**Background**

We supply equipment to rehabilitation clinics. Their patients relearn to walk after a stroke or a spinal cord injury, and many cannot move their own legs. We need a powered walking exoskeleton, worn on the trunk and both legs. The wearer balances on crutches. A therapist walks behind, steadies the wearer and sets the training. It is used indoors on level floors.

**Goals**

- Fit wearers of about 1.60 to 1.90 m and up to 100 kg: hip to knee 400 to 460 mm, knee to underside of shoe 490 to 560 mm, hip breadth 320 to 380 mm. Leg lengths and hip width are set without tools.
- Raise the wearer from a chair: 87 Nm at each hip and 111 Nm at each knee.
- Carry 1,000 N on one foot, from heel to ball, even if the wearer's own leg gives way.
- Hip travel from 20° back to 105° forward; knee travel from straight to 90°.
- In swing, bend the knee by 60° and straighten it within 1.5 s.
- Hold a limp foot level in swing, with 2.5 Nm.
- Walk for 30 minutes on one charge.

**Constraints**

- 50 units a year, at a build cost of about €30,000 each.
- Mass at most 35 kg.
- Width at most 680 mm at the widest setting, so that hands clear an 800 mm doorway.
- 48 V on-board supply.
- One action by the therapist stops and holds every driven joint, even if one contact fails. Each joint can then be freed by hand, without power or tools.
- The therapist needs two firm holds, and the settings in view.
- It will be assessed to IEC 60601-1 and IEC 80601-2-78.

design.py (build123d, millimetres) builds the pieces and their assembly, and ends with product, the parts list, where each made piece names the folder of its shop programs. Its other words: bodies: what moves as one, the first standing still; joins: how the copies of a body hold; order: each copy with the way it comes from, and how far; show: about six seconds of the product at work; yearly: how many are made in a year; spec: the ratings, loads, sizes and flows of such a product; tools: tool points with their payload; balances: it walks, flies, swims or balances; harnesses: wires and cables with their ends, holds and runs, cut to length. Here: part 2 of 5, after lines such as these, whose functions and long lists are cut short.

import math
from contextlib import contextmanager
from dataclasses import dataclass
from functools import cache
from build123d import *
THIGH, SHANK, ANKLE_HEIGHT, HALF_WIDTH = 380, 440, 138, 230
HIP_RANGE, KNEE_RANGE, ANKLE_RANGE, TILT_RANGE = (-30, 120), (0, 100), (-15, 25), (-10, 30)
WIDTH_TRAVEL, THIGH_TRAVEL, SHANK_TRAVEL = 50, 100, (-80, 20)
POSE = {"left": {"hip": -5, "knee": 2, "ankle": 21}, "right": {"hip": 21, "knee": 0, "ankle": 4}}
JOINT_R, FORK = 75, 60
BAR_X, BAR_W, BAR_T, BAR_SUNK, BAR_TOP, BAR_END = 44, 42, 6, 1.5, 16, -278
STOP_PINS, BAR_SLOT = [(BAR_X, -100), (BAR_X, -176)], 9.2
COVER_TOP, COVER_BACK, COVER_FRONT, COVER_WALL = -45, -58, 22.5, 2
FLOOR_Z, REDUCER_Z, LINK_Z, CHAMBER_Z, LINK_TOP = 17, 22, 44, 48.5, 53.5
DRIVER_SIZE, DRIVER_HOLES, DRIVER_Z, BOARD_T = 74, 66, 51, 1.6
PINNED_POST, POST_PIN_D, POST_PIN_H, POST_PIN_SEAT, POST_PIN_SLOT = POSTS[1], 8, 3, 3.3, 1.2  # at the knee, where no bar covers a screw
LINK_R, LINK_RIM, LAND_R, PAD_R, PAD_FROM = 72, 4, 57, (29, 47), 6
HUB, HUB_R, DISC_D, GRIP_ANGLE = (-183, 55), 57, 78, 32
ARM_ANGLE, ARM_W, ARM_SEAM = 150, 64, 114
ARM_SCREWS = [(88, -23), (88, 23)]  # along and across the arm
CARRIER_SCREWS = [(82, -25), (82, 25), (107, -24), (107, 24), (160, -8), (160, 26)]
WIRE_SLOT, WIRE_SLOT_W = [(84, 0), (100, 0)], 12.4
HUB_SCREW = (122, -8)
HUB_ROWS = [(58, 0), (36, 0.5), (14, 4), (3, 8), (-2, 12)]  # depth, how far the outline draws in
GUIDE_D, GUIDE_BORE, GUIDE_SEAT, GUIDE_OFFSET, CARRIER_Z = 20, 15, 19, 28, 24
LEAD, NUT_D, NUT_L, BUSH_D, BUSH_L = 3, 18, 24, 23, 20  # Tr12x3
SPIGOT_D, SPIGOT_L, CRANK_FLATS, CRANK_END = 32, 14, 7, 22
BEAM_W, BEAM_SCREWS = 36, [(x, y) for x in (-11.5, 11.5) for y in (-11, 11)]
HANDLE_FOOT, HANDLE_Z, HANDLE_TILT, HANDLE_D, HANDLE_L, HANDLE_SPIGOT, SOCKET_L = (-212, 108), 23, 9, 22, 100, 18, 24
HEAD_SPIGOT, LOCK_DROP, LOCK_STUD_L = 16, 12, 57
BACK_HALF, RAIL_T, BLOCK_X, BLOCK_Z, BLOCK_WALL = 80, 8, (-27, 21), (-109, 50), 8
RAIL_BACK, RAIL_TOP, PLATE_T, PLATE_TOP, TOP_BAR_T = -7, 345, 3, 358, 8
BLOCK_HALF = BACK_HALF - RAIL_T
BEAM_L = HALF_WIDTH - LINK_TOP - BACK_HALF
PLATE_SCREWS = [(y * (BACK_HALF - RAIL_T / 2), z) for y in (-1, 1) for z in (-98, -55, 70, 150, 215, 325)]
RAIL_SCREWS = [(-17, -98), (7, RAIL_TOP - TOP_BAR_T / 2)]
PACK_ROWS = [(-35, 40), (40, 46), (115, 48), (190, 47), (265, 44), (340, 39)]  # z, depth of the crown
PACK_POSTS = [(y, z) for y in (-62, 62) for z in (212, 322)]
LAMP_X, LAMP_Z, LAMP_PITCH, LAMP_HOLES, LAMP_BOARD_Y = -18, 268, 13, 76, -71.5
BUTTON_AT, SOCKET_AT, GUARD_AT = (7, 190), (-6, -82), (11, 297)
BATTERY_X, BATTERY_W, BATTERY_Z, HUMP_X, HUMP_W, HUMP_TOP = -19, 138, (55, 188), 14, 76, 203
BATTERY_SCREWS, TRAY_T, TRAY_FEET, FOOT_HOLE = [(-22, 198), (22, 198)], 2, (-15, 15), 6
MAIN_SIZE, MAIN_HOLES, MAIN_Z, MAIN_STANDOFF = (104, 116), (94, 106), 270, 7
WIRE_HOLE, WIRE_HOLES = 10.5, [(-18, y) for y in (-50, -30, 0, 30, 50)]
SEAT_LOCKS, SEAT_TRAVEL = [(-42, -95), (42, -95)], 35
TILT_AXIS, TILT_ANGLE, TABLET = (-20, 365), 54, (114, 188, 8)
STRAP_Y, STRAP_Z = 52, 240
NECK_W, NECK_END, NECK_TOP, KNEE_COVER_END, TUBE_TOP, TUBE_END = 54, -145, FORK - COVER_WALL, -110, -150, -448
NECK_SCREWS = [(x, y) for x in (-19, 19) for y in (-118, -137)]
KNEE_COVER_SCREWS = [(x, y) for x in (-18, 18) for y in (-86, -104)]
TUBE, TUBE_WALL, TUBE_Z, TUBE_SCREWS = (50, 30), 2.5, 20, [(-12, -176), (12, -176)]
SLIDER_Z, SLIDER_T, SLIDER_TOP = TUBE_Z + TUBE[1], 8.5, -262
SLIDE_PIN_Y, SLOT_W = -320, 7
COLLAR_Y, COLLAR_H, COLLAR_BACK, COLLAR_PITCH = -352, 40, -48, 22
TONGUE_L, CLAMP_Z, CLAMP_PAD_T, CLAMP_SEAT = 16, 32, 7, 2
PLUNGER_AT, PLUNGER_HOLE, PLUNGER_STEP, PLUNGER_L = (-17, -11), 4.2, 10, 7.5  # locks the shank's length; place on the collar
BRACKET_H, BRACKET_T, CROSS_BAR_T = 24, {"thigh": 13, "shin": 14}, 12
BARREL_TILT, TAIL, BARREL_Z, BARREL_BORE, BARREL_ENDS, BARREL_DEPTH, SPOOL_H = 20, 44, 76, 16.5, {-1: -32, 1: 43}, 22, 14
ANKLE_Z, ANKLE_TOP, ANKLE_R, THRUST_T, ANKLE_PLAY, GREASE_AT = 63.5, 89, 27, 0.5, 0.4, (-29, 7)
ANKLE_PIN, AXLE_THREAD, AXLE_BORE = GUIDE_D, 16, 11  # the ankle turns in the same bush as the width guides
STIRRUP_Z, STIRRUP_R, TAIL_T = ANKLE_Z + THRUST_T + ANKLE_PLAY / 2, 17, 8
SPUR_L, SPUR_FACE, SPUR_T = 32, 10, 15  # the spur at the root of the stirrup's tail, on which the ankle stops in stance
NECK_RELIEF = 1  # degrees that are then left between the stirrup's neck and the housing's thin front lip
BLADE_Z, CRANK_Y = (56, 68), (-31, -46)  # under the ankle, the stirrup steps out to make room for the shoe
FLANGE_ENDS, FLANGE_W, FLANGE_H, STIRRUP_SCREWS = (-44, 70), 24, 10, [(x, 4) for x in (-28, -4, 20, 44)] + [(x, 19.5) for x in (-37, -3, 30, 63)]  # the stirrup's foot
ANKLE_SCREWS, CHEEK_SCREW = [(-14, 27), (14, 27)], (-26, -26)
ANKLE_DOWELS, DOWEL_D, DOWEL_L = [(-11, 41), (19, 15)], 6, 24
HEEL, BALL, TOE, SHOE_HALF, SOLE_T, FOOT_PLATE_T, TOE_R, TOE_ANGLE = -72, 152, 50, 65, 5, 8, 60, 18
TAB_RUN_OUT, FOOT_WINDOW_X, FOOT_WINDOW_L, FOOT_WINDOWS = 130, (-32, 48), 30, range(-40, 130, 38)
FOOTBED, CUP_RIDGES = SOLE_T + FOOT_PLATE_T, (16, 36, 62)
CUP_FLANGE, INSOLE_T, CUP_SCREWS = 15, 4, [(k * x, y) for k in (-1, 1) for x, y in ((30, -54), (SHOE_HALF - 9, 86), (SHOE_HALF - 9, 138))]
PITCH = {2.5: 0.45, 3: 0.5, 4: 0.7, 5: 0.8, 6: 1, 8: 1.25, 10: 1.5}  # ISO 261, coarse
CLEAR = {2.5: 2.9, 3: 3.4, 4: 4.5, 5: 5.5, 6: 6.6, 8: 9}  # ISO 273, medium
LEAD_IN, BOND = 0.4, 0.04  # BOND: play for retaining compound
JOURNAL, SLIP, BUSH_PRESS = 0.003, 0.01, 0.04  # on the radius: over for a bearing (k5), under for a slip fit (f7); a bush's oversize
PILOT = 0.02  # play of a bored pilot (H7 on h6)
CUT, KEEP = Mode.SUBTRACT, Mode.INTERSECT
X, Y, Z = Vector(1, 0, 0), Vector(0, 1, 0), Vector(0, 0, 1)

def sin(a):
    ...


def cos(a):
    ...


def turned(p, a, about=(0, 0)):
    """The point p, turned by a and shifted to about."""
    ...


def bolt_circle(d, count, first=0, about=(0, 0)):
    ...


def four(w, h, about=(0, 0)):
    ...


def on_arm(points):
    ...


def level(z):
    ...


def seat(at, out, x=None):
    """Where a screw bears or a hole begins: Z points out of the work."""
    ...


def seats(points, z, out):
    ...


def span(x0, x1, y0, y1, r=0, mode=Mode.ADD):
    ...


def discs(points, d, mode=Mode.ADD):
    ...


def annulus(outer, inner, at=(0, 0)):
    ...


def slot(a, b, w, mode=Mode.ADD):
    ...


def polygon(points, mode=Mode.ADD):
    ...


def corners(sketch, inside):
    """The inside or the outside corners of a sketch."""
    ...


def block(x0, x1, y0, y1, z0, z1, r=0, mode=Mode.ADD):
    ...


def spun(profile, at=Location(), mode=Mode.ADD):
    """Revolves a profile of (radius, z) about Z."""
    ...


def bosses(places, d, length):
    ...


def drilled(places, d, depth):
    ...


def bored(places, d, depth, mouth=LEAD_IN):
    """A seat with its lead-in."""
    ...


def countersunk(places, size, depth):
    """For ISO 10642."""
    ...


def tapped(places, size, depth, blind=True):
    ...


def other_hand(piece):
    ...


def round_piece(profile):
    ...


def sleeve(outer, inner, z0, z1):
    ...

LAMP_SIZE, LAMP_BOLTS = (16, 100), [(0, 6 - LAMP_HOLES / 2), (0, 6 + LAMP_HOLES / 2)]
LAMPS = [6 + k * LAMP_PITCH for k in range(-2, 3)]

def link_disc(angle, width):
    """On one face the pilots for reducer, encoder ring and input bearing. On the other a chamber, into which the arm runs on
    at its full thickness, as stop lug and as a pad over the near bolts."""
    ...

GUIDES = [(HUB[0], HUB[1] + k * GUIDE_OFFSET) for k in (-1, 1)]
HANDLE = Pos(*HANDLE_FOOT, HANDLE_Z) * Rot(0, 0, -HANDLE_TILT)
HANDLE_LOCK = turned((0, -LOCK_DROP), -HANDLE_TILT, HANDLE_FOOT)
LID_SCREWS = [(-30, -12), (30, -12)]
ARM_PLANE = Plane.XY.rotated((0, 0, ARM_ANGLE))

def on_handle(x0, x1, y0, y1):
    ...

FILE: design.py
@cache
def make_pelvic_arm_left():
    with BuildPart() as part:
        with BuildSketch(level(LINK_Z)) as outline:
            Circle(LINK_R)
            polygon(on_arm([(0, -ARM_W / 2), (ARM_SEAM - 8, -ARM_W / 2), (ARM_SEAM, -29), (150, -23), (195, 5), (165, 50), (ARM_SEAM + 14, 29), (ARM_SEAM, 29), (ARM_SEAM - 8, ARM_W / 2), (0, ARM_W / 2)]))
            discs([HUB], 88)
            fillet(corners(outline.sketch_local, True), 8.2)
        extrude(amount=LINK_TOP - LINK_Z)
        link_disc(ARM_ANGLE, ARM_W)
        with BuildSketch(ARM_PLANE.offset(CHAMBER_Z)):  # way for the wires
            slot((20, 0), (90, 0), 10.6)
        extrude(amount=6, mode=CUT)
        with BuildSketch(ARM_PLANE.offset(LINK_Z)):
            slot(*WIRE_SLOT, WIRE_SLOT_W)
        extrude(amount=10, mode=CUT)
        with BuildSketch(level(LINK_Z)):  # lightens the rim that only carries the lid
            span(HUB[0] - 50, HUB[0] - 19, HUB[1] - 50, HUB[1] + 22, 8.2)
        extrude(amount=4.2, mode=CUT)
        drilled(seats(GUIDES, LINK_TOP, Z), GUIDE_D + 0.5, 10)
        drilled(seats([HUB], LINK_TOP, Z), 12.5, 10)
        drilled(seats([HUB], LINK_Z, -Z), 19, 4.2)  # room for the lead screw's collar
        countersunk(seats(on_arm(CARRIER_SCREWS), LINK_TOP, Z), 5, 10)
        tapped(seats([turned(p, 0, HUB) for p in LID_SCREWS], LINK_TOP, Z), 3, 10, blind=False)
    return part.part


def make_pelvic_arm_right():
    return other_hand(make_pelvic_arm_left())


def make_knee_link():
    """Its neck is solid, and 14 thick beyond the inner plate. The cover's screws end short of the face that the wearer's weight stretches."""
    with BuildPart() as part:
        with BuildSketch(level(LINK_Z)) as outline:
            Circle(LINK_R)
            span(-NECK_W / 2, NECK_W / 2, NECK_END, 0)
            fillet(corners(outline.sketch_local, True), 12)
        extrude(amount=LINK_TOP - LINK_Z)
        link_disc(-90, NECK_W)
        with BuildSketch(level(LINK_TOP)):
            span(-NECK_W / 2, NECK_W / 2, NECK_END, 0)
            Circle(JOINT_R + 1.5, mode=CUT)
        extrude(amount=NECK_TOP - LINK_TOP)
        countersunk(seats(NECK_SCREWS, NECK_TOP, Z), 5, NECK_TOP - LINK_Z)
        tapped(seats(KNEE_COVER_SCREWS, NECK_TOP, Z), 3, 5)
    return part.part


# ================================================================ pelvis
@cache
def make_hub_carrier_left():
    """Boxes the pelvic arm, and holds the guides, the lead screw and the handle."""
    with BuildPart() as part:
        with BuildSketch(level(CARRIER_Z)) as outline:
            polygon(on_arm([(60, -ARM_W / 2), (ARM_SEAM - 0.5, -ARM_W / 2), (ARM_SEAM - 0.5, -23), (150, -19), (195, 8), (180, 45), (140, 23), (ARM_SEAM - 0.5, 23), (ARM_SEAM - 0.5, ARM_W / 2), (60, ARM_W / 2)]))
            Circle(JOINT_R + 1, mode=CUT)
            slot(*GUIDES, 30)
            polygon(on_handle(-12, 12, -SOCKET_L, 0))
            polygon(on_handle(0, 30, -SOCKET_L, -11))
            fillet(corners(outline.sketch_local, True), 5.2)
        extrude(amount=LINK_Z - CARRIER_Z)
        with BuildSketch(ARM_PLANE):
            span(60, ARM_SEAM - 0.5, -ARM_W / 2, ARM_W / 2)
            Circle(JOINT_R + 1, mode=CUT)
        extrude(amount=CARRIER_Z)
        with BuildSketch(level(HANDLE_Z - 12)):
            polygon(on_handle(-12, 12, -SOCKET_L, 0))
        extrude(amount=CARRIER_Z - HANDLE_Z + 12)
        with BuildSketch(ARM_PLANE):  # trough for the wires
            span(81, 130, -18, 18, 6.2)
        extrude(amount=CARRIER_Z, mode=CUT)
        with BuildSketch(ARM_PLANE.offset(CARRIER_Z)) as hollow:
            span(81, 113, -18, 18)
            span(81, 153, 1, 18)
            span(131, 153, -13, 18)
            fillet(corners(hollow.sketch_local, False), 6.2)
        extrude(amount=LINK_Z - CARRIER_Z, mode=CUT)
        bosses(seats(on_arm([HUB_SCREW]), 0.5, -Z), 9, CARRIER_Z)
        tapped(seats(on_arm([HUB_SCREW]), 0.5, -Z) + seats(on_arm(ARM_SCREWS), 0, -Z), 3, 8)
        tapped(seats(on_arm(CARRIER_SCREWS), LINK_Z, Z), 5, 12.5)
        bored(seats(GUIDES, LINK_Z, Z), GUIDE_SEAT, LINK_Z - CARRIER_Z)
        bored(seats([HUB], LINK_Z, Z), 12, LINK_Z - CARRIER_Z)
        drilled([HANDLE * seat((0, 0, 0), Y)], HANDLE_SPIGOT, SOCKET_L)
        tapped(seats([HANDLE_LOCK], LINK_Z, Z), 6, LINK_Z - HANDLE_Z, blind=False)
    return part.part


def make_hub_carrier_right():
    return other_hand(make_hub_carrier_left())


def hub_sections(wall):
    """From the open side to the crown: the round hub flows into the arm."""
    sections = []
    for z, draw in HUB_ROWS:
        r, half, start = HUB_R - draw - wall, ARM_W / 2 + 1 - draw / 4 - wall, ARM_SEAM - wall
        top, shoulder, bottom, throat = on_arm([(start, -half), (160, draw / 2 + wall - 28), (start, half), (126 + draw * 0.6 + wall, half + 9 - draw / 4)])
        with BuildSketch(level(z + wall * (draw / 12 if draw else 1))) as section:
            with BuildLine():
                ThreePointArc(top, shoulder, turned((r, 0), 92, HUB))
                ThreePointArc(turned((r, 0), 92, HUB), turned((r, 0), 200, HUB), turned((r, 0), 310, HUB))
                ThreePointArc(turned((r, 0), 310, HUB), throat, bottom)
                Line(bottom, top)
            make_face()
        sections.append(section.sketch)
    return sections


@cache
def make_hub_cover_left():
    wall, rim = 2.5, HUB_ROWS[0][0]
    shoulder = Plane(HANDLE * seat((0, 0, 0), Y))
    with BuildPart() as part:
        loft(hub_sections(0))
        spun([(0, 2), (44.5, 2), (44, -5), (42, -12), (DISC_D / 2 + 1, -12), (DISC_D / 2 + 1, -2.5), (0, -2.5)], Pos(*HUB))
        with BuildSketch(shoulder.offset(wall + 0.3)):
            span(-16, 16, HANDLE_Z - rim + 1, 16.5, 7)
        extrude(amount=-36)
        loft(hub_sections(wall), mode=CUT)
        with BuildSketch(shoulder.offset(0.3)):
            span(-13.5, 13.5, -50, 14, 4)
        extrude(amount=-36, mode=CUT)
        drilled([HANDLE * seat((0, 10, 0), Y)], HANDLE_D + 0.6, 12)
        drilled(seats([HUB], 5, Z), 22, 10)
        drilled(seats(on_arm([HUB_SCREW]), 5, Z), CLEAR[3], 10)
    return part.part


def make_hub_cover_right():
    return other_hand(make_hub_cover_left())


def make_arm_cover():
    """Lies along Y."""
    with BuildPart() as part:
        with BuildSketch():
            span(-ARM_W / 2, ARM_W / 2, 60, ARM_SEAM - 0.5)
            Circle(JOINT_R + 1, mode=CUT)
            discs([(v, u) for u, v in ARM_SCREWS], CLEAR[3], CUT)
        extrude(amount=-COVER_WALL)
    return part.part


def make_hub_lid():
    with BuildPart() as part:
        with BuildSketch():
            Circle(HUB_R - 4.5)
            slot((0, -GUIDE_OFFSET), (0, GUIDE_OFFSET), BEAM_W + 1.5, CUT)
            discs(LID_SCREWS, CLEAR[3], CUT)
            discs([(HANDLE_LOCK[0] - HUB[0], HANDLE_LOCK[1] - HUB[1])], 16, CUT)
        extrude(amount=1, both=True)
    return part.part


def make_crank_disc():
    r = DISC_D / 2
    with BuildPart() as part:
        spun([(0, -10), (r - 5, -10), (r - 3, -14), (r - 1, -14), (r, -13), (r, -6), (10, -6), (10, CRANK_END), (0, CRANK_END)])
        with BuildSketch(level(-10)):
            SlotOverall(66, 17)
        extrude(amount=-11)
        fillet(part.edges().group_by(Axis.Z)[0], 3)
        with BuildSketch(level(-21)):
            SlotOverall(54, 7)
        extrude(amount=2, mode=CUT)
        with BuildSketch(level(-4)):  # on the flats of the lead screw
            Circle(5.15)
            Rectangle(12, CRANK_FLATS + 0.3, mode=KEEP)
        extrude(amount=CRANK_END + 4, mode=CUT)
        drilled(seats([(0, 0)], -21, -Z), 6.2, 9)
        drilled(seats([(-23.5, 0), (23.5, 0)], -21, -Z), 4, 4)
        Hole(CLEAR[3] / 2)
    return part.part


def make_lead_screw():  # its thread is drawn plain
    with BuildPart() as part:
        spun([(0, -4), (4.6, -4), (4.98, -3.6), (4.98, LINK_Z + 0.1), (9, LINK_Z + 0.1), (9, LINK_Z + 4.1), (6, LINK_Z + 4.1), (6, 131), (5, 132), (0, 132)])
        for k in (-1, 1):
            block(-6, 6, k * CRANK_FLATS / 2, k * 6, -4, CRANK_END, mode=CUT)
        drilled(seats([(0, 0)], -4, -Z), 3, 10)
    return part.part


def make_lead_nut():
    return sleeve(NUT_D, 12, 0, NUT_L)


def make_screw_bush():
    return sleeve(12 + BUSH_PRESS, 10.04, CARRIER_Z, LINK_Z)


def make_guide_bush():
    return sleeve(BUSH_D + BUSH_PRESS, GUIDE_D + 0.04, 0, BUSH_L)


CLIP_Z = LINK_TOP + BEAM_L + WIDTH_TRAVEL
GUIDE_END = CLIP_Z + 3.5
WIDTH_GUIDE = [(GUIDE_SEAT / 2 - 0.4, CARRIER_Z), (GUIDE_SEAT / 2 + 0.03, CARRIER_Z + 1), (GUIDE_SEAT / 2 + 0.03, LINK_Z), (GUIDE_D / 2 - 0.02, LINK_Z), (GUIDE_D / 2 - 0.02, GUIDE_END - 0.8), (GUIDE_D / 2 - 0.5, GUIDE_END)]
GUIDE_GROOVE = (19, CLIP_Z, CLIP_Z + 1.3)  # DIN 471


def make_width_guide():
    with BuildPart() as part:
        spun([(GUIDE_BORE / 2, CARRIER_Z), *WIDTH_GUIDE, (GUIDE_BORE / 2, GUIDE_END)])
        with BuildSketch(level(GUIDE_GROOVE[1])):
            annulus(GUIDE_D + 1, GUIDE_GROOVE[0])
        extrude(amount=GUIDE_GROOVE[2] - GUIDE_GROOVE[1], mode=CUT)
    return part.part


def make_guide_circlip():
    with BuildPart() as part:
        with BuildSketch():
            Circle(12.1)
            discs(eyes := [(-3, 11), (3, 11)], 4.2)
            discs(eyes, 2, CUT)
            Circle(GUIDE_GROOVE[0] / 2, mode=CUT)
            span(-1, 1, 0, 14, mode=CUT)
        extrude(amount=1.2)
    return part.part


def make_guide_grommet():
    return round_piece([(1.9, -7), (GUIDE_BORE / 2, -7), (GUIDE_BORE / 2 + 0.3, -6), (GUIDE_BORE / 2 + 0.3, 0), (9, 0), (9, 1.5), (1.9, 1.5)])


def make_wall_grommet():
    return round_piece([(3.5, -5), (WIRE_HOLE / 2, -5), (WIRE_HOLE / 2 + 0.6, -4), (WIRE_HOLE / 2 + 0.1, -4), (WIRE_HOLE / 2 + 0.1, 0), (7, 0), (7, 1.5), (3.5, 1.5)])


def make_arm_grommet():
    with BuildPart() as part:
        with BuildSketch(level(LINK_Z)):
            slot(*WIRE_SLOT, WIRE_SLOT_W + 0.2)
            slot(*WIRE_SLOT, WIRE_SLOT_W - 2, CUT)
        extrude(amount=CHAMBER_Z - LINK_Z)
    return part.part


def make_width_housing():
    """Z runs from its outer end to the side rail; two spigots hand the hip's torque to rail and block."""
    guides = [(0, -GUIDE_OFFSET), (0, GUIDE_OFFSET)]
    with BuildPart() as part:
        with BuildSketch():
            slot(*guides, BEAM_W)
        extrude(amount=BEAM_L)
        with BuildSketch(level(BEAM_L)):
            for guide in guides:
                annulus(SPIGOT_D - 0.08, SPIGOT_D - 4, guide)
        extrude(amount=SPIGOT_L)
        bored(seats(guides, 0, -Z), BUSH_D, BEAM_L)
        bored(seats([(0, 0)], 0, -Z), NUT_D, NUT_L)
        Hole(7)
        drilled(seats(BEAM_SCREWS, 0, -Z), 9.5, BEAM_L - 14)
        drilled(seats(BEAM_SCREWS, BEAM_L, Z), CLEAR[5], 14)
        tapped([seat((0, -GUIDE_OFFSET - BEAM_W / 2, BEAM_L / 2), -Y)], 6, 12, blind=False)
        tapped([seat((k * BEAM_W / 2, 0, NUT_L / 2), X * k) for k in (-1, 1)], 4, 12, blind=False)
    return part.part


HANDLE_TUBE = [(HANDLE_SPIGOT / 2 - 0.6, -SOCKET_L), (HANDLE_SPIGOT / 2 - 0.06, 0.6 - SOCKET_L), (HANDLE_SPIGOT / 2 - 0.06, 0), (HANDLE_D / 2, 0), (HANDLE_D / 2, HANDLE_L),
               (HEAD_SPIGOT / 2, HANDLE_L), (HEAD_SPIGOT / 2, HANDLE_L + 13.5), (HEAD_SPIGOT / 2 - 0.5, HANDLE_L + 14)]
HANDLE_BORE, TRIGGER = 10, (19, 22)
HANDLE_GROOVE = (15, -LOCK_DROP - 2.1, -LOCK_DROP + 2.1)  # the stud's dog point keeps the handle in, even with the lever open
LOCK_STUD, LOCK_THREAD = [(1.8, 0), (2, 0.2), (2, 3), (2.4, 3), (3, 3.6)], (3, 19)


def make_handle_tube():
    with BuildPart() as part:
        grooved(HANDLE_TUBE, HANDLE_GROOVE)
        Hole(HANDLE_BORE / 2)
    return part.part


def make_lock_stud():
    return round_piece([(0, 0), *LOCK_STUD, (3, LOCK_STUD_L), (0, LOCK_STUD_L)])


def make_handle_head():
    """Z runs up the handle, Y forward."""
    with BuildPart() as part:
        for z, front in ((0, 13), (12, TRIGGER[0]), (30, TRIGGER[0])):
            with BuildSketch(level(z)):
                span(-11.5, 11.5, -11.5, front, 7.5)
        loft(ruled=True)
        bosses([Pos(0, 0, 40)], 20, 11)
        spun([(0, -22), (9, -22), (12, -19), (12, 12), (10.5, 26), (8, 29), (0, 29)], Pos(0, 2, 38) * Rot(-106, 0, 0))
        bored(seats([(0, 0)], 0, -Z), HEAD_SPIGOT + 0.2, 14.3)
        drilled(seats([(0, 0)], 0, -Z), HEAD_SPIGOT - 2, 34)
        drilled([seat((0, TRIGGER[0] + 15, TRIGGER[1] - 2), Y)], 10, 15)
        drilled([seat((0, TRIGGER[0], TRIGGER[1] - 2), Y)], 7.2, TRIGGER[0])
    return part.part


def make_handle_button():
    return round_piece([(0, -11), (3.5, -11), (3.5, 0), (4.6, 0), (4.6, 2), (3, 2), (3, 5), (0, 5)])


LEVER_Z = (66, 88)
LEVER_KNEE, LEVER_ANGLE, LEVER_L, LEVER_SCREW = (-17, 6), 253, 56, Rot(0, 0, 60) * seat((9, 0, 0), X)


def make_handle_lever():
    """Turns the stud that locks the handle. It is slid on when the stud is home, and set so that it is tight where it is parked."""
    half = (LEVER_Z[1] - LEVER_Z[0]) / 2
    blade = lambda start, end: [turned(p, LEVER_ANGLE, LEVER_KNEE) for p in ((start, -3), (end, -3), (end, 3), (start, 3))]
    with BuildPart() as part:
        with BuildSketch() as outline:
            Circle(9)
            slot((0, 0), LEVER_KNEE, 11)
            polygon(blade(0, LEVER_L))
            fillet(corners(outline.sketch_local, True), 3.2)
        extrude(amount=half, both=True)
        with BuildSketch():
            polygon(blade(LEVER_L, LEVER_L + 7))
        extrude(amount=half - 3, both=True)
        Hole(3.05)
        tapped([LEVER_SCREW], 4, 9, blind=False)
    return part.part


def make_lever_tip():
    with BuildPart() as part:
        block(0, 12, -5, 5, -12, 12, 2)
        block(0, 7.3, -3.15, 3.15, -8.15, 8.15, mode=CUT)
    return part.part


def beam_holes(y, out, depth):
    drilled([seat((0, y, k * GUIDE_OFFSET), out) for k in (-1, 1)], SPIGOT_D, depth)


def make_pelvic_block():
    """A tray, open to the front, in which the guides and the wire loops move."""
    with BuildPart() as part:
        with BuildSketch(Plane.YZ.offset(BLOCK_X[0])):
            span(-BLOCK_HALF, BLOCK_HALF, *BLOCK_Z)
        extrude(amount=BLOCK_X[1] - BLOCK_X[0])
        with BuildSketch(Plane.YZ.offset(BLOCK_X[0] + 3)):
            span(BLOCK_WALL - BLOCK_HALF, BLOCK_HALF - BLOCK_WALL, BLOCK_Z[0] + 4, BLOCK_Z[1] - 4, 8.5)
        extrude(amount=50, mode=CUT)
        for k in (-1, 1):
            beam_holes(k * BLOCK_HALF, Y * k, BLOCK_WALL + 4)
            tapped([seat((x, k * BLOCK_HALF, z), Y * k) for x, z in BEAM_SCREWS], 5, BLOCK_WALL, blind=False)
            tapped([seat((RAIL_SCREWS[0][0], k * BLOCK_HALF, RAIL_SCREWS[0][1]), Y * k)], 4, BLOCK_WALL + 2, blind=False)
        drilled([seat((SOCKET_AT[0], -BLOCK_HALF, SOCKET_AT[1]), -Y)], 14, BLOCK_WALL)
        drilled(seats(WIRE_HOLES, BLOCK_Z[1], Z), WIRE_HOLE, 4)
        drilled(seats([(BATTERY_X - TRAY_T / 2, y) for y in TRAY_FEET], BLOCK_Z[1], Z), FOOT_HOLE, 4)
        drilled([seat((BLOCK_X[0], y, z), -X) for y, z in SEAT_LOCKS], CLEAR[5], 3)
        with BuildSketch(Plane.YZ.offset(BLOCK_X[0])):  # recess down the back
            span(-14, 14, BLOCK_Z[0] - 20, -45, 8.2)
        extrude(amount=1, mode=CUT)
        for k in (-1, 1):
            block(-21, 15, k * 18, k * 62, BLOCK_Z[0], BLOCK_Z[0] + 2.5, 8.2, CUT)
    return part.part


def side_rail(k):
    """k is 1 on the left and -1 on the right."""
    face = lambda points: [seat((x, k * BACK_HALF, z), Y * k) for x, z in points]
    with BuildPart() as part:
        with BuildSketch(Plane.XZ.offset(-k * BLOCK_HALF)) as outline:
            span(*BLOCK_X, *BLOCK_Z)
            span(RAIL_BACK, BLOCK_X[1], 0, RAIL_TOP)
            fillet(corners(outline.sketch_local, True), 5.2)
        extrude(amount=-k * RAIL_T)
        with BuildSketch(Plane.XZ.offset(-k * BLOCK_HALF)):
            for z0, z1 in ((78, 142), (222, 268), (283, 311)):
                span(RAIL_BACK + 4, BLOCK_X[1] - 4, z0, z1, 5.2)
            span(BLOCK_X[0] + 4, 8, -72 if k < 0 else -90, -50, 5.2)
        extrude(amount=-k * (RAIL_T - 3), mode=CUT)
        with BuildSketch(Plane.XZ.offset(-k * BACK_HALF)):  # grooves
            for x, z0, z1 in ((-3.5, 208, 338), (0.5, 208, 338), (SOCKET_AT[0], BLOCK_Z[0] - 2, SOCKET_AT[1] - 8)):
                slot((x, z0), (x, z1), 2.3)
        extrude(amount=k * 0.6, mode=CUT)
        beam_holes(k * BACK_HALF, Y * k, RAIL_T)
        drilled(face(BEAM_SCREWS), CLEAR[5], RAIL_T)
        countersunk(face(RAIL_SCREWS), 4, RAIL_T)
        drilled(face([BUTTON_AT]), 16.2, RAIL_T)
        tapped(face([(GUARD_AT[0], GUARD_AT[1] + dz) for dz in (-20, 20)]), 3, RAIL_T, blind=False)
        tapped([seat((BLOCK_X[1], y, z), X) for y, z in PLATE_SCREWS if y * k > 0], 4, 8)
        if k < 0:
            drilled(face([SOCKET_AT]), 8, RAIL_T)  # M8x1 for the charge socket
    return part.part


def make_side_rail_left():
    return side_rail(1)


def make_side_rail_right():
    return side_rail(-1)


FOOT_SCREWS, FOOT_T = [(9, -15), (9, 15)], 6


def make_top_bar():
    with BuildPart() as part:
        block(RAIL_BACK, BLOCK_X[1], -BLOCK_HALF, BLOCK_HALF, -TOP_BAR_T, 0)
        tapped([seat((RAIL_SCREWS[1][0], k * BLOCK_HALF, -TOP_BAR_T / 2), Y * k) for k in (-1, 1)], 4, 10)
        tapped(seats(FOOT_SCREWS, 0, Z), 4, TOP_BAR_T, blind=False)
        for k in (-1, 1):
            block(RAIL_BACK + 3, BLOCK_X[1] - 3, k * 22, k * 57, -TOP_BAR_T, -2.5, 8.2, CUT)
    return part.part


CORSET_SCREWS = [(y, z) for y in (-22, 22) for z in (-8, 184)]
STRAP_SCREWS = [(k * STRAP_Y, STRAP_Z + dz) for k in (-1, 1) for dz in (12, 36)]


def make_back_plate():
    with BuildPart() as part:
        with BuildSketch(Plane.YZ):
            span(-BACK_HALF - 1, BACK_HALF + 1, BLOCK_Z[0], PLATE_TOP, 4)
            discs(PLATE_SCREWS, CLEAR[4], CUT)
            discs(BATTERY_SCREWS, 7.1, CUT)  # clinch standoffs M4
            discs(PACK_POSTS, CLEAR[3], CUT)
            discs(four(*MAIN_HOLES, (0, MAIN_Z)), 4.2, CUT)  # clinch standoffs M3
            discs(CORSET_SCREWS + STRAP_SCREWS, 6.4, CUT)  # clinch nuts M5
            discs(SEAT_LOCKS, CLEAR[5], CUT)
        extrude(amount=PLATE_T)
    return part.part


def pack_body(wall):
    """A crowned back between two facets, with a rounded lower edge."""
    half, edge = BACK_HALF - wall, wall - 34
    with BuildPart(mode=Mode.PRIVATE) as body:
        for k, (z, crown) in enumerate(PACK_ROWS):
            crease = edge - 0.75 * (crown - 34)
            with BuildSketch(level(z - wall * (k == len(PACK_ROWS) - 1))) as section:
                with BuildLine():
                    Polyline((crease, -56), (edge, -half), (RAIL_BACK + wall, -half), (RAIL_BACK + wall, half), (edge, half), (crease, 56))
                    ThreePointArc((crease, 56), (wall - crown, 0), (crease, -56))
                make_face()
                fillet(section.vertices().group_by(Axis.X)[1], 6 - wall)
        loft()
        with BuildSketch(Plane.YZ):
            discs([(0, PACK_ROWS[0][0] + 151)], 300 - 2 * wall)
            span(-100, 100, 50, 400)
        extrude(amount=60, both=True, mode=KEEP)
    return body.part


LAMP_BOARD = Location(Plane((LAMP_X, LAMP_BOARD_Y + BOARD_T, LAMP_Z - 6), x_dir=X, z_dir=-Y))
WINDOW = (15, 88, 1)


def make_backpack_cover():
    lamp_posts = [LAMP_BOARD * s for s in seats(LAMP_BOLTS, BOARD_T, -Z)]
    posts = [seat((BLOCK_X[1], y, z), X) for y, z in PACK_POSTS]
    with BuildPart() as part:
        add(pack_body(0))
        add(pack_body(2.5), mode=CUT)
        block(BLOCK_X[0] - 0.4, 0, -90, 90, -50, BLOCK_Z[1] + 6, mode=CUT)
        with BuildSketch(Plane.XZ):  # vents in both sides
            for z in range(64, 190, 9):
                slot((-25, z), (-13, z + 12), 2)
        extrude(amount=BACK_HALF, both=True, mode=CUT)
        for k in (-1, 1):  # seam above the vents
            block(-30, RAIL_BACK, k * (BACK_HALF - 0.6), k * BACK_HALF, 205, 206, mode=CUT)
        for post in posts:
            bosses([post], 9, BLOCK_X[1] + (39 if post.position.Z < MAIN_Z else 36))
        drilled(posts, 4, 8)  # heat-set inserts M3
        bosses(lamp_posts, 6, BACK_HALF + LAMP_BOARD_Y - 2)
        drilled(lamp_posts, 1.7, 6)
        with BuildSketch(Plane.XZ.offset(BACK_HALF - WINDOW[2])):
            with Locations((LAMP_X, LAMP_Z)):
                RectangleRounded(WINDOW[0] + 0.4, WINDOW[1] + 0.4, 3)
        extrude(amount=2, mode=CUT)
        drilled([LAMP_BOARD * Pos(0, y, 12) for y in LAMPS], 8, 6)
    return part.part


def make_indicator_window():
    with BuildPart() as part:
        with BuildSketch():
            RectangleRounded(*WINDOW[:2], 3)
        extrude(amount=WINDOW[2])
    return part.part


def make_rail_guard():
    with BuildPart() as part:
        block(-8, 8, -30, 30, 0, 7, 3)
        chamfer(part.edges().group_by(Axis.Z)[-1], 1.5)
        with Locations((0, -20, 7), (0, 20, 7)):
            CounterBoreHole(CLEAR[3] / 2, 3.2, 4)
    return part.part


def make_battery():
    """Its 26 cells of 18.4 x 65.2 lie across the back: two end to end, in a layer of seven and one of six. The hump holds the protection board."""
    back, front, (low, high) = BATTERY_X, BLOCK_X[1], BATTERY_Z
    with BuildPart() as part:
        with BuildSketch(Plane.XZ):
            polygon([(back + 5, low), (front, low), (front, high - 24.5), (front - 24.5, high), (back, high), (back, low + 5)])
        extrude(amount=BATTERY_W / 2, both=True)
        block(back, HUMP_X, -HUMP_W / 2, HUMP_W / 2, high - 25, HUMP_TOP)
        block(-5, front, -60, 60, BLOCK_Z[1], low)
        drilled([seat((back, y, z), -X) for y, z in BATTERY_SCREWS], CLEAR[4], front - back)
    return part.part


def make_cable_tray():
    """Carries the clips and keeps the battery in. Two screws free it, it tips back with the wires, and the battery comes out"""
    with BuildPart() as part:
        with BuildSketch(Plane.YZ):
            polygon([(-56, 60), (56, 60), (56, 82), (42, 168), (28, HUMP_TOP + 1), (-28, HUMP_TOP + 1), (-42, 168), (-56, 82)])
            for y in TRAY_FEET:
                span(y - 6, y + 6, BLOCK_Z[1], 62)
                span(y - 2.6, y + 2.6, BLOCK_Z[1] - 5, 62)
            span(-30, 30, 86, 146, 8, CUT)
            discs(BATTERY_SCREWS, CLEAR[4], CUT)
        extrude(amount=-TRAY_T)
    return part.part


def make_power_button():
    with BuildPart() as part:
        block(-13, 13, -13, 13, 0, 4, 3)
        spun([(0, -22), (8, -22), (8, 0), (11, 0), (11, 6), (10, 8), (8, 8), (8, 6), (7, 6), (7, 9), (0, 9.5)])
    return part.part


def make_stop_button():  # on the left rail
    return round_piece([(0, -24), (8, -24), (8, 0), (10, 0), (10, 5), (6, 5), (6, 10), (14, 10), (14, 15), (10, 19), (0, 20)])


def make_charge_socket():
    return round_piece([(0, -13), (3.25, -13), (3.25, -8), (4, -8), (4, 0), (5, 0), (5, 2), (2.8, 2), (2.8, -7), (1, -7), (1, 0), (0, 0)])


TOOTH = 15  # half angle of the tooth that limits the tilt


def fan(r, a0, a1):
    return [(0, 0), *(turned((r, 0), a0 + (a1 - a0) * k / 2) for k in range(3))]


def make_tablet_foot():
    """About the tilt axis."""
    x, z = -TILT_AXIS[0], RAIL_TOP - TILT_AXIS[1]
    with BuildPart() as part:
        with BuildSketch(Plane.XZ):
            polygon(fan(11.5, 90 + TILT_ANGLE - TOOTH, 90 + TILT_ANGLE + TOOTH))
            Circle(9)
            polygon([(-3, -8), (x - 6, z), (x + 16, z), (x + 16, z + FOOT_T), (7, 3)])
            Circle(CLEAR[5] / 2 - 0.1, mode=CUT)
        extrude(amount=7, both=True)
        block(x - 6, x + 19, -22, 22, z, z + FOOT_T, 4)
        drilled(seats([(x + u, v) for u, v in FOOT_SCREWS], z + FOOT_T, Z), CLEAR[4], FOOT_T)
    return part.part


def make_tablet_cradle():
    """About the tilt axis; Z points out of the screen."""
    with BuildPart() as part:
        with BuildSketch(Plane.XZ):
            Circle(9)
            polygon([(-9, 0), (9, 0), (15, 13), (-15, 13)])
            Circle(CLEAR[5] / 2 - 0.1, mode=CUT)
        extrude(amount=12, both=True)
        with BuildSketch(Plane.XZ):
            Circle(9.4)
            span(-20, 20, -10, 5)
            polygon(fan(12.6, 90 - TOOTH + TILT_RANGE[0], 90 + TOOTH + TILT_RANGE[1]))
        extrude(amount=7, both=True, mode=CUT)
        block(-16, 20, -38, 38, 13, 17, 6)
        block(-30, 44, -13, 13, 13, 17)
        for x in (-30, 44):
            block(x - 5, x + 5, -20, 20, 11, 17, 3)
    return part.part


def make_tablet():
    w, h, t = TABLET
    with BuildPart() as part:
        block(-w / 2, w / 2, -h / 2, h / 2, 0, t - 4, 7)
        chamfer(part.edges().group_by(Axis.Z)[0], 2)
        bosses([Pos(w / 2 - 14, 45)], 10, 1)  # camera
    return part.part


def make_tablet_screen():
    w, h, t = TABLET
    with BuildPart() as part:
        block(-w / 2, w / 2, -h / 2, h / 2, t - 4, t, 7)
        block(8 - w / 2, w / 2 - 8, 11 - h / 2, h / 2 - 11, t - 0.3, t, 1, CUT)
    return part.part

# ================================================================ shank and ankle
def tube_plug(y, length):
    with BuildSketch(Plane.XZ.offset(-y)) as plug:
        with Locations((0, TUBE_Z + TUBE[1] / 2)):
            RectangleRounded(TUBE[0] - 2 * TUBE_WALL - 0.3, TUBE[1] - 2 * TUBE_WALL - 0.3, 3)
    extrude(plug.sketch, length)


def make_knee_block():
    with BuildPart() as part:
        block(-NECK_W / 2, NECK_W / 2, KNEE_COVER_END, -JOINT_R - 2, COVER_WALL, LINK_Z)
        block(-NECK_W / 2, NECK_W / 2, TUBE_TOP, KNEE_COVER_END, TUBE_Z - 10, LINK_Z)
        block(-NECK_W / 2, NECK_W / 2, TUBE_TOP, NECK_END, LINK_Z, SLIDER_Z)
        tube_plug(TUBE_TOP, 36)
        block(-14, 14, -140, -79.5, 14, LINK_Z, 6.2, CUT)
        block(-14, 14, -107, -79.5, 4.5, LINK_Z, 6.2, CUT)
        block(-24.5, 24.5, -111, -79.5, 14, LINK_Z, 6.2, CUT)
        with BuildSketch(level(TUBE_Z - 10)):  # recesses of the outer face
            span(-19, 19, -146, -133, 2.2)
            for k in (-1, 1):
                slot((k * 12, -119), (k * 19, -119), 4.4)
        extrude(amount=1.5, mode=CUT)
        tapped(seats(NECK_SCREWS, LINK_Z, Z), 5, 12.5)
        tapped(seats(KNEE_COVER_SCREWS, COVER_WALL, -Z), 3, 8)
        tapped(seats(TUBE_SCREWS, SLIDER_Z, Z), 4, 13)
        tapped(seats([(0, TUBE_TOP - BRACKET_H / 2)], TUBE_Z, -Z), 8, TUBE[1], blind=False)
    return part.part


def make_knee_cover():
    """One on the knee block and one on the link, flush with the thigh's plates."""
    with BuildPart() as part:
        with BuildSketch():
            span(-NECK_W / 2, NECK_W / 2, KNEE_COVER_END, 0, 1)
            Circle(JOINT_R + 1.5, mode=CUT)
            discs(KNEE_COVER_SCREWS, CLEAR[3], CUT)
        extrude(amount=COVER_WALL)
    return part.part


def make_shank_tube():
    with BuildPart() as part:
        with BuildSketch(Plane.XZ.offset(-TUBE_TOP)):
            with Locations((0, TUBE_Z + TUBE[1] / 2)):
                RectangleRounded(*TUBE, 4)
                RectangleRounded(TUBE[0] - 2 * TUBE_WALL, TUBE[1] - 2 * TUBE_WALL, 4 - TUBE_WALL, mode=CUT)
        extrude(amount=TUBE_TOP - TUBE_END)
        with BuildSketch():
            slot((0, SLIDE_PIN_Y - SHANK_TRAVEL[0] - 0.1), (0, SLIDE_PIN_Y - SHANK_TRAVEL[1] + 0.1), SLOT_W)
        extrude(amount=FORK, mode=CUT)
        with BuildSketch(level(TUBE_Z)):  # runs on under the collar, for its tongue
            slot((0, SLIDE_PIN_Y), (0, COLLAR_Y + COLLAR_H / 2 - TONGUE_L - SHANK_TRAVEL[1] - 0.5), SLOT_W)
        extrude(amount=TUBE_WALL, mode=CUT)
        countersunk(seats(TUBE_SCREWS, SLIDER_Z, Z), 4, 4)
        drilled(seats([(0, TUBE_TOP - BRACKET_H / 2)], TUBE_Z, -Z), CLEAR[8], 4)
        drilled(seats([(k * PLUNGER_AT[0], COLLAR_Y + PLUNGER_AT[1] - out) for k in (-1, 1) for out in range(SHANK_TRAVEL[0], SHANK_TRAVEL[1] + 1, PLUNGER_STEP)],
                      TUBE_Z, -Z), PLUNGER_HOLE, 4)  # a row for either hand
    return part.part


def make_tube_cap():
    with BuildPart() as part:
        with BuildSketch(Plane.XZ):
            span(-TUBE[0] / 2, TUBE[0] / 2, TUBE_Z, SLIDER_Z - 0.4, 4)
        extrude(amount=10)
        with BuildSketch():
            span(-30, 30, -2.5, 0)
            discs([(0, 17)], 52)
        extrude(amount=FORK, mode=KEEP)
        tube_plug(0, -8)
        block(-20, 20, 0, 8, TUBE_Z + 5, SLIDER_Z - 5, mode=CUT)
    return part.part


COLLAR_SCREWS = [(0, -COLLAR_PITCH / 2), (0, COLLAR_PITCH / 2)]


def make_shank_slider():
    """About the ankle; its lips run on the tube."""
    half, top = TUBE[0] / 2 + 0.15, SLIDER_Z + SLIDER_T
    with BuildPart() as part:
        with BuildSketch(level(SLIDER_Z - 7)) as outline:
            span(-half - 2.5, half + 2.5, -14, SHANK + SLIDER_TOP, 2)
        extrude(amount=SLIDER_T + 7)
        block(-half, half, -30, 250, SLIDER_Z - 7, SLIDER_Z, mode=CUT)
        block(-18, 18, 130, 170, SLIDER_Z, top - 3, 6.2, CUT)
        countersunk(seats(ANKLE_SCREWS, SLIDER_Z, -Z), 5, SLIDER_T)
        drilled([Pos(0, 0, top)], AXLE_THREAD, SLIDER_T)  # M16x1
        drilled(seats([(k * x, y) for x, y in ANKLE_DOWELS for k in (-1, 1)], top, Z), DOWEL_D, SLIDER_T)  # a pair for either hand
        tapped(seats([(0, SHANK + SLIDE_PIN_Y)] + [(x, SHANK + COLLAR_Y + y) for x, y in COLLAR_SCREWS], top, Z), 5, SLIDER_T, blind=False)
    return part.part


@cache
def make_shank_collar_left():
    """Screwed to the slider on one side and hooked into the tube's slot on the other, so that the lever cannot spread it."""
    top = SLIDER_Z + SLIDER_T
    with BuildPart() as part:
        with BuildSketch(Plane.XZ):
            span(COLLAR_BACK, 8, TUBE_Z - 8, top + 5, 3)
            span(-34, 20, TUBE_Z - 0.2, top, 5.2, CUT)
        extrude(amount=COLLAR_H / 2, both=True)
        with BuildSketch(Plane.XZ.offset(-COLLAR_H / 2)):
            span(0.1 - SLOT_W / 2, SLOT_W / 2 - 0.1, TUBE_Z - 2, TUBE_Z + TUBE_WALL + 1, 1)
        extrude(amount=TONGUE_L)
        with BuildSketch(Plane.XZ.offset(-COLLAR_H / 2)):  # relief at the tongue's root
            discs([(k * (SLOT_W / 2 + 2.4), TUBE_Z + 0.2) for k in (-1, 1)], 5)
            span(SLOT_W / 2 + 2.4, 10, TUBE_Z - 2.3, TUBE_Z)
        extrude(amount=TONGUE_L, mode=CUT)
        block(COLLAR_BACK - 1, 9, -2.2, 2.2, TUBE_Z - 8, TUBE_Z - 4, mode=CUT)
        tapped(seats(COLLAR_SCREWS, TUBE_Z - 8, -Z), 5, 12, blind=False)
        countersunk(seats(COLLAR_SCREWS, top + 5, Z), 5, 5)
        tapped([seat((COLLAR_BACK, 0, CLAMP_Z), -X)], 8, 17, blind=False)
        tapped(seats([PLUNGER_AT], TUBE_Z - 8, -Z), 8, 8, blind=False)
    return part.part


def make_shank_collar_right():
    return other_hand(make_shank_collar_left())


def make_clamp_pad():  # spreads the lever's force over the tube's back
    back = -TUBE[0] / 2 - CLAMP_PAD_T
    with BuildPart() as part:
        block(back, -TUBE[0] / 2, -COLLAR_H / 2, COLLAR_H / 2, CLAMP_Z - 10.7, CLAMP_Z + 10.7)
        drilled([seat((back, 0, CLAMP_Z), -X)], 8.2, CLAMP_SEAT)
    return part.part


def make_lock_plunger():
    """Locks the shank's length. It is drawn pulled, as when the length is set; let go, its pin springs 5 out of the thread and into the tube"""
    return round_piece([(0, -PLUNGER_L), (3.4, -PLUNGER_L), (4, 0.6 - PLUNGER_L), (4, 0), (6.5, 0), (6.5, 4), (5, 4), (5, 8), (2.5, 8), (2.5, 13), (8, 13), (8, 22), (6, 24), (0, 24)])


SLIDE_PIN = [(8, TUBE_Z - 5), (10, TUBE_Z - 3), (10, TUBE_Z - 0.2), (SLOT_W / 2 - 0.1, TUBE_Z - 0.2), (SLOT_W / 2 - 0.1, SLIDER_Z), (2.5, SLIDER_Z), (2.5, SLIDER_Z + 7.4), (1.9, SLIDER_Z + 8)]
SLIDE_PIN_RELIEF = (3.8, SLIDER_Z, SLIDER_Z + 1.6)
STOP_SCREW = [(7.5, -BAR_T - 3.6), (9, -BAR_T - 2.1), (9, -BAR_T - 0.1), (BAR_SLOT / 2 - 0.2, -BAR_T - 0.1), (BAR_SLOT / 2 - 0.2, 0), (2.5, 0), (2.5, 6.4), (1.9, 7)]
STOP_SCREW_RELIEF = POST_PIN_RELIEF = (3.8, 0, 1.6)
POST_PIN = [(POST_PIN_D / 2 - PILOT - LEAD_IN, -POST_PIN_H), (POST_PIN_D / 2 - PILOT, LEAD_IN - POST_PIN_H), (POST_PIN_D / 2 - PILOT, 0), (2.5, 0), (2.5, 9.4), (1.9, 10)]
ANKLE_AXLE = [(AXLE_THREAD / 2 - 0.7, SLIDER_Z + 0.3), (AXLE_THREAD / 2, SLIDER_Z + 1), (AXLE_THREAD / 2, SLIDER_Z + SLIDER_T), (ANKLE_PIN / 2 - SLIP, SLIDER_Z + SLIDER_T),
              (ANKLE_PIN / 2 - SLIP, ANKLE_TOP + 2), (17, ANKLE_TOP + 2), (17, ANKLE_TOP + 4), (16, ANKLE_TOP + 5)]
ANKLE_AXLE_RELIEF = (AXLE_THREAD - 1.4, SLIDER_Z + SLIDER_T - 1.6, SLIDER_Z + SLIDER_T)
SPRING_BARREL = [(10, -BARREL_DEPTH - 2), (11, -BARREL_DEPTH - 1), (11, 0), (10, 0), (10, 6.4), (9.4, 7)]
BARREL_RELIEF = (18.6, 0, 2)
SPOOL = [(8.1, -SPOOL_H / 2), (8.1, SPOOL_H / 2 - 0.3), (7.8, SPOOL_H / 2)]
SPOOL_WAIST = (6, -5.05, 5.05)


def grooved(profile, groove):
    spun([(0, profile[0][1]), *profile, (0, profile[-1][1])])
    d, z0, z1 = groove
    spun([(d / 2, z0), (30, z0), (30, z1), (d / 2, z1)], mode=CUT)


def make_slide_pin():
    with BuildPart() as part:
        grooved(SLIDE_PIN, SLIDE_PIN_RELIEF)
        drilled(seats([(-5.5, 0), (5.5, 0)], TUBE_Z - 5, -Z), 2.6, 2.5)  # for a pin spanner
    return part.part


def make_stop_screw():
    """The upper one ends the thigh's travel; their heads keep the guide bar in its channel, with play."""
    with BuildPart() as part:
        grooved(STOP_SCREW, STOP_SCREW_RELIEF)
        drilled(seats([(-5.5, 0), (5.5, 0)], STOP_SCREW[0][1], -Z), 2.6, 2)  # for a pin spanner
    return part.part


def make_post_pin():
    """Screwed into each end of the knee drive's front post; its head lies in a blind seat of the plate, and passes on that spar's share of the side moment."""
    with BuildPart() as part:
        grooved(POST_PIN, POST_PIN_RELIEF)
        block(-POST_PIN_D, POST_PIN_D, -POST_PIN_SLOT / 2, POST_PIN_SLOT / 2, -POST_PIN_H, POST_PIN_SLOT - POST_PIN_H, mode=CUT)  # for a screwdriver
    return part.part


def make_ankle_axle():
    with BuildPart() as part:
        grooved(ANKLE_AXLE, ANKLE_AXLE_RELIEF)
        spun([(0, SLIDER_Z), (AXLE_BORE / 2, SLIDER_Z), (AXLE_BORE / 2, ANKLE_TOP - 0.3 * AXLE_BORE), (0, ANKLE_TOP)], mode=CUT)
        drilled(seats([(-12, 0), (12, 0)], ANKLE_TOP + 5, Z), 2.6, 3)  # for a pin spanner
    return part.part


def make_spring_barrel():
    with BuildPart() as part:
        grooved(SPRING_BARREL, BARREL_RELIEF)
        drilled([Pos(0, 0, 10)], BARREL_BORE, 10 + BARREL_DEPTH)
    return part.part


def make_spring_spool():  # between the two ankle springs
    with BuildPart() as part:
        grooved(SPOOL, SPOOL_WAIST)
    return part.part


def make_ankle_ring():
    return sleeve(48, ANKLE_PIN + 0.4, 0, 2)


ANKLE_MID = sum(ANKLE_RANGE) / 2
HOUSING_SCREWS = [turned(p, BARREL_TILT) for p in ANKLE_SCREWS] + [CHEEK_SCREW]
HOUSING_DOWELS = [turned(p, BARREL_TILT) for p in ANKLE_DOWELS]
# Wire, free length and active coils: 2.9 and 5.7 N/mm, or 0.3 Nm a degree at the ankle; they hold a dropped foot level with 3 Nm.
# In walking their shear stress swings by 320 and 350 MPa, and at the stops it is under 760.
ANKLE_SPRINGS = {-1: (1.8, 68, 13), 1: (2.2, 75, 16)}


def spool_shift(side):
    return -TAIL * sin(POSE[side]["ankle"] - ANKLE_MID)


def spring_ends(side, k):
    """In the barrel and on the spool; k is 1 above the spool and -1 below it."""
    return BARREL_ENDS[k] + k * BARREL_DEPTH, spool_shift(side) + k * SPOOL_H / 2


def ankle_spring(side, k):  # the coil is drawn as its envelope
    far, near = spring_ends(side, k)
    return sleeve(16, 16 - 2 * ANKLE_SPRINGS[k][0], 0, abs(far - near))


@cache
def ankle_outline():
    """Y runs along the spring barrel."""
    with BuildSketch() as outline:
        low, high = BARREL_ENDS.values()
        polygon([(-TAIL - 13, low), (-TAIL - 13, high), (-30, high), (13, 37), (24, 8), (-8, -20), (-16, low)])
        fillet(outline.vertices(), 2)
        Circle(ANKLE_R)
        fillet(corners(outline.sketch_local, True), 5.2)
    return outline.sketch


@cache
def make_ankle_housing_left():
    """The block behind the axle is the ankle's stop: the stirrup's spur bears on its top in stance, and the neck on its front when the foot points down."""
    back, front = BARREL_TILT + ANKLE_RANGE[0], BARREL_TILT + ANKLE_RANGE[1] + NECK_RELIEF
    swing = (ANKLE_RANGE[1] - ANKLE_RANGE[0]) / 2
    roof = [turned((0, 7.5), -swing), turned((-TAIL - 6, 6), -swing)]
    with BuildPart() as part:
        extrude(level(ANKLE_Z) * ankle_outline(), ANKLE_TOP - ANKLE_Z)
        with BuildSketch(level(ANKLE_Z)) as pocket:
            polygon([*roof, (-TAIL - 7, 0), turned((-TAIL - 6, -6), swing), turned((0, -7.5), swing)])
            fillet(pocket.vertices().sort_by(Axis.X)[:3], 4.2)
        extrude(amount=TAIL_T + 2 * THRUST_T + ANKLE_PLAY, mode=CUT)
        with BuildSketch(level(ANKLE_Z)) as recess:  # for the spur
            polygon([*roof, turned((-TAIL - 6, -SPUR_FACE), swing), turned((0, -SPUR_FACE), swing)])
            span(-SPUR_L - 2, 0, -TAIL, TAIL, mode=KEEP)
            fillet(recess.vertices().sort_by(Axis.X)[:2], 4.2)
        extrude(amount=SPUR_T + 2 * THRUST_T + ANKLE_PLAY, mode=CUT)
        with BuildSketch(level(ANKLE_Z)):
            Circle(STIRRUP_R + 1)
            polygon([turned((-STIRRUP_R, 0), back), turned((-STIRRUP_R, -60), back), turned((STIRRUP_R, -60), front), turned((STIRRUP_R, 0), front)])
        extrude(amount=BUSH_L + 2 * THRUST_T + ANKLE_PLAY, mode=CUT)
        barrels = [seat((-TAIL, y, BARREL_Z), Y * k) for k, y in BARREL_ENDS.items()]
        drilled(barrels, BARREL_BORE, 60)
        drilled(barrels, 19, 11)
        drilled(barrels, 20, 9)  # M20x1
        drilled(seats(HOUSING_DOWELS, ANKLE_Z, -Z), DOWEL_D, 12)
        drilled(seats(HOUSING_DOWELS, ANKLE_Z, -Z), DOWEL_D - 0.2, 14)
        tapped(seats([GREASE_AT], ANKLE_TOP, Z), 8, 8)  # the grease plug seats at the thread's end, clear of the spur
        bored([Pos(0, 0, ANKLE_TOP)], ANKLE_PIN, 20)
        tapped(seats(HOUSING_SCREWS, ANKLE_Z, -Z), 5, 14)
        drilled(seats(HOUSING_SCREWS[:1], ANKLE_TOP, Z), 5 - PITCH[5], 12)
    return part.part


def make_ankle_housing_right():
    return other_hand(make_ankle_housing_left())


def make_ankle_cheek():
    with BuildPart() as part:
        with BuildSketch():
            add(ankle_outline())
            Circle(ANKLE_PIN / 2, mode=CUT)
            discs(HOUSING_SCREWS, CLEAR[5], CUT)
            discs(HOUSING_DOWELS, DOWEL_D, CUT)
        extrude(amount=(ANKLE_Z - SLIDER_Z - SLIDER_T) / 2, both=True)
    return part.part


@cache
def make_stirrup_left():
    """Carries the shoe on two rows of screws in its foot; the round end of its tail lies in the spool.
    Its bush alone takes the foot's side moment of 59 Nm, at 47 MPa; the washers only keep it in place."""
    foot, tail, (heel, toe) = FOOTBED - ANKLE_HEIGHT, 180 - BARREL_TILT - ANKLE_MID, FLANGE_ENDS
    with BuildSketch() as outline:
        polygon([(-STIRRUP_R, 0), (-STIRRUP_R, -38), (heel, foot + 26), (heel, foot), (toe, foot), (toe, foot + FLANGE_H), (54, foot + FLANGE_H), (STIRRUP_R, -33), (STIRRUP_R, 0)])
        Circle(STIRRUP_R)
        polygon([turned(p, tail) for p in ((0, -6.5), (TAIL, -2.2), (TAIL, 2.2), (0, 6.5))])
        polygon([turned(p, tail) for p in ((0, 0), (SPUR_L, 0), (SPUR_L, SPUR_FACE), (0, SPUR_FACE))])
        discs([turned((TAIL, 0), tail)], 10)
        fillet(corners(outline.sketch_local, True), 4.2)
        with BuildSketch(mode=CUT) as window:
            polygon([(-32, foot + 19), (38, foot + 19), (11, foot + 56), (-11, foot + 56)])
            fillet(window.vertices(), 9)
    with BuildPart() as part:
        with BuildSketch(level(STIRRUP_Z)):  # hub and neck
            span(heel, toe, CRANK_Y[1], -SPUR_FACE)
            span(-STIRRUP_R, STIRRUP_R, -SPUR_FACE, 0)
            Circle(STIRRUP_R)
            add(outline.sketch, mode=KEEP)
        extrude(amount=BUSH_L)
        with BuildSketch(level(STIRRUP_Z)):  # spur
            add(outline.sketch)
            Rectangle(SPUR_L, 2 * STIRRUP_R, rotation=tail, align=(Align.MIN, Align.CENTER), mode=KEEP)
        extrude(amount=SPUR_T)
        for z, thickness, ends in ((STIRRUP_Z, TAIL_T, (CRANK_Y[0], TAIL)), (BLADE_Z[0], BLADE_Z[1] - BLADE_Z[0], (foot, CRANK_Y[0]))):  # tail and blade
            with BuildSketch(level(z)):
                add(outline.sketch)
                span(-toe, toe, *ends, mode=KEEP)
            extrude(amount=thickness)
        block(-9, 9, foot, -19, STIRRUP_Z + TAIL_T, STIRRUP_Z + BUSH_L, 8.2, CUT)
        block(heel, toe, foot, foot + FLANGE_H, BLADE_Z[1] - FLANGE_W, BLADE_Z[1])
        bored([Pos(0, 0, STIRRUP_Z + BUSH_L)], BUSH_D, BUSH_L)
        tapped([seat((x, foot, BLADE_Z[1] - out), -Y) for x, out in STIRRUP_SCREWS], 4, 11.2)
    return part.part


def make_stirrup_right():
    return other_hand(make_stirrup_left())


# ================================================================ shoe: X across, Y forward, Z up
TREAD, TREAD_D = bolt_circle(2 * SHOE_HALF, 14, 0, (0, HEEL + SHOE_HALF))[8:] + [(k * SHOE_HALF, y) for k in (-1, 1) for y in range(HEEL + SHOE_HALF, BALL, 25)], 9  # notches round the sole
TAB_SCREWS = [(-SHOE_HALF - out, y) for y, out in STIRRUP_SCREWS]


def sole_plan(half, front):
    discs([(0, HEEL + SHOE_HALF)], 2 * half)
    span(-half, half, HEEL + SHOE_HALF, front)


def toe_plan():
    with BuildSketch() as toe:
        span(-SHOE_HALF, SHOE_HALF, -TOE, TOE, 44)
        span(-SHOE_HALF, SHOE_HALF, -TOE, 0, mode=CUT)
    return toe.sketch


def make_sole():
    roll = Axis((0, BALL, SOLE_T + TOE_R), X)
    with BuildPart() as part:
        with BuildSketch():
            sole_plan(SHOE_HALF, BALL)
            discs(TREAD, TREAD_D, CUT)
        extrude(amount=SOLE_T)
        revolve(part.faces().sort_by(Axis.Y)[-1], roll, TOE_ANGLE)
        extrude(toe_plan().moved(Pos(0, BALL)).rotate(roll, TOE_ANGLE), SOLE_T)
    return part.part


def foot_plate_blank():
    """The tab under the stirrup runs out toward the ball, on which the wearer rolls off."""
    edge, (heel, toe) = -SHOE_HALF - FLANGE_W - 2, FLANGE_ENDS
    with BuildPart(mode=Mode.PRIVATE) as part:
        with BuildSketch() as outline:
            polygon([(edge, heel), (0, heel), (-SHOE_HALF, TAB_RUN_OUT), (edge, toe)])
            fillet(outline.vertices().sort_by(Axis.X)[:2], 3)
            sole_plan(SHOE_HALF, BALL)
            fillet(corners(outline.sketch_local, True), 8)
            for y in FOOT_WINDOWS:
                span(*FOOT_WINDOW_X, y, y + FOOT_WINDOW_L, 8, CUT)
        extrude(amount=FOOT_PLATE_T / 2, both=True)
    return part.part


def make_foot_plate():
    with BuildPart() as part:
        add(foot_plate_blank())
        drilled(seats(TAB_SCREWS, FOOT_PLATE_T / 2, Z), CLEAR[4], FOOT_PLATE_T)
        tapped(seats(CUP_SCREWS, FOOT_PLATE_T / 2, Z), 4, FOOT_PLATE_T, blind=False)
    return part.part


def make_insole():
    with BuildPart() as part:
        with BuildSketch():
            sole_plan(SHOE_HALF - CUP_FLANGE - 0.5, BALL)
        extrude(amount=INSOLE_T)
    return part.part


# ================================================================ cuffs, corset and straps
@dataclass(frozen=True)
class Band:
    """Flat stock that is curved about Z. Its middle line leaves the origin along X; path holds straights (length) and arcs (radius, angle).
    top and bottom are heights, or (share of the length, height) rows. holes are (way along, height, diameter); slots, in the first straight,
    are (one end, the other, width); windows are (from, to, bottom, top, corner radius). A paired band runs both ways; sunk is the holes' countersink."""
    thickness: float
    path: tuple
    bottom: object
    top: object
    holes: tuple = ()
    paired: bool = True
    slots: tuple = ()
    windows: tuple = ()
    sunk: float = 0

    @property
    def lengths(self):
        return [step[0] * math.radians(abs(step[1])) if isinstance(step, tuple) else step for step in self.path]

    @property
    def length(self):
        return sum(self.lengths)

    @property
    def end(self):
        return self.at(self.length)

    def at(self, s, aside=0):
        """x, y and heading at the way s, aside to the left of the middle line."""
        if s < 0:
            x, y, heading = self.at(-s, aside)
            return -x, y, -heading
        p, heading = (0, 0), 0
        for step, length in zip((*self.path, math.inf), (*self.lengths, math.inf)):
            run = min(s, length)
            if isinstance(step, tuple):
                r, a = math.copysign(step[0], step[1]), step[1] * run / length
                p, heading = turned((r * sin(a), r - r * cos(a)), heading, p), heading + a
            else:
                p = turned((run, 0), heading, p)
            s -= run
        return *turned((0, aside), heading, p), heading

    def height(self, edge, s):
        if not isinstance(edge, tuple):
            return edge
        share = min(abs(s) / self.length, 1)
        (a, low), (b, high) = next(pair for pair in zip(edge, edge[1:]) if share <= pair[1][0])
        return low + (high - low) * (1 - cos(180 * (share - a) / (b - a))) / 2

    def outside(self, s, z):
        """A seat on the outer face."""
        x, y, heading = self.at(s, -self.thickness / 2)
        return seat((x, y, z), (sin(heading), -cos(heading), 0), (cos(heading), sin(heading), 0))

    def inside(self, s, z):
        return self.outside(s, z) * seat((0, 0, -self.thickness), -Z)

    @property
    def all_holes(self):
        return [(k * s, z, d) for s, z, d in self.holes for k in ((-1, 1) if self.paired else (1,))]


def band_window(band, start, end, bottom, top, r):
    """What a window takes out; its ends stand square to the band."""
    with BuildPart(mode=Mode.PRIVATE) as part:
        with BuildSketch(level(bottom)):
            polygon([band.at(s, aside)[:2] for s, aside in ((start, -14), (end, -14), (end, 6), (start, 6))])
        extrude(amount=top - bottom)
        fillet(part.edges().sort_by(SortBy.LENGTH)[:4], r)
    return part.part


def curved(band):
    half, heights = band.thickness / 2, lambda edge: [z for _, z in edge] if isinstance(edge, tuple) else [edge]
    low, high = min(heights(band.bottom)) - isinstance(band.bottom, tuple), max(heights(band.top)) + isinstance(band.top, tuple)
    with BuildPart(mode=Mode.PRIVATE) as part:
        with BuildSketch(level(low)):
            with BuildLine():
                for aside in (-half, half):
                    s = 0
                    for step, length in zip(band.path, band.lengths):
                        a, b, c = (band.at(s + length * k / 2, aside)[:2] for k in range(3))
                        ThreePointArc(a, b, c) if isinstance(step, tuple) else Line(a, c)
                        s += length
                for s in (0, band.length):
                    Line(band.at(s, -half)[:2], band.at(s, half)[:2])
            make_face()
        extrude(amount=high - low, dir=Z)
        for edge, beyond in ((band.bottom, low - 5), (band.top, high + 5)):
            if isinstance(edge, tuple):
                sections = []
                for k in range(41):
                    s = k * (band.length + 2) / 40 - 1
                    a, b, z = band.at(s, -half - 2)[:2], band.at(s, half + 2)[:2], band.height(edge, s)
                    sections.append(Face(Wire.make_polygon([(*a, z), (*b, z), (*b, beyond), (*a, beyond)])))
                loft(sections, mode=CUT)
        for sizes in band.windows:
            add(band_window(band, *sizes), mode=CUT)
        for s, z, d in band.holes:
            drilled([band.outside(s, z)], d, band.thickness)
            if band.sunk:
                bored([band.outside(s, z)], d, band.thickness, (band.sunk - d) / 2)
        for ends in band.slots:
            with BuildSketch(Plane.XZ):
                slot(*ends)
            extrude(amount=half, both=True, mode=CUT)
        if band.paired:
            mirror(about=Plane.YZ)
    return part.part


def strap(thickness, flat, radius, leg, width, *holes):
    """One half of a strap, from its free end to its rivet."""
    return Band(thickness, (flat, (radius, 90), leg), -width / 2, width / 2, ((flat + radius * math.pi / 2 + leg - 11, 0, 6.2), *holes), paired=False)
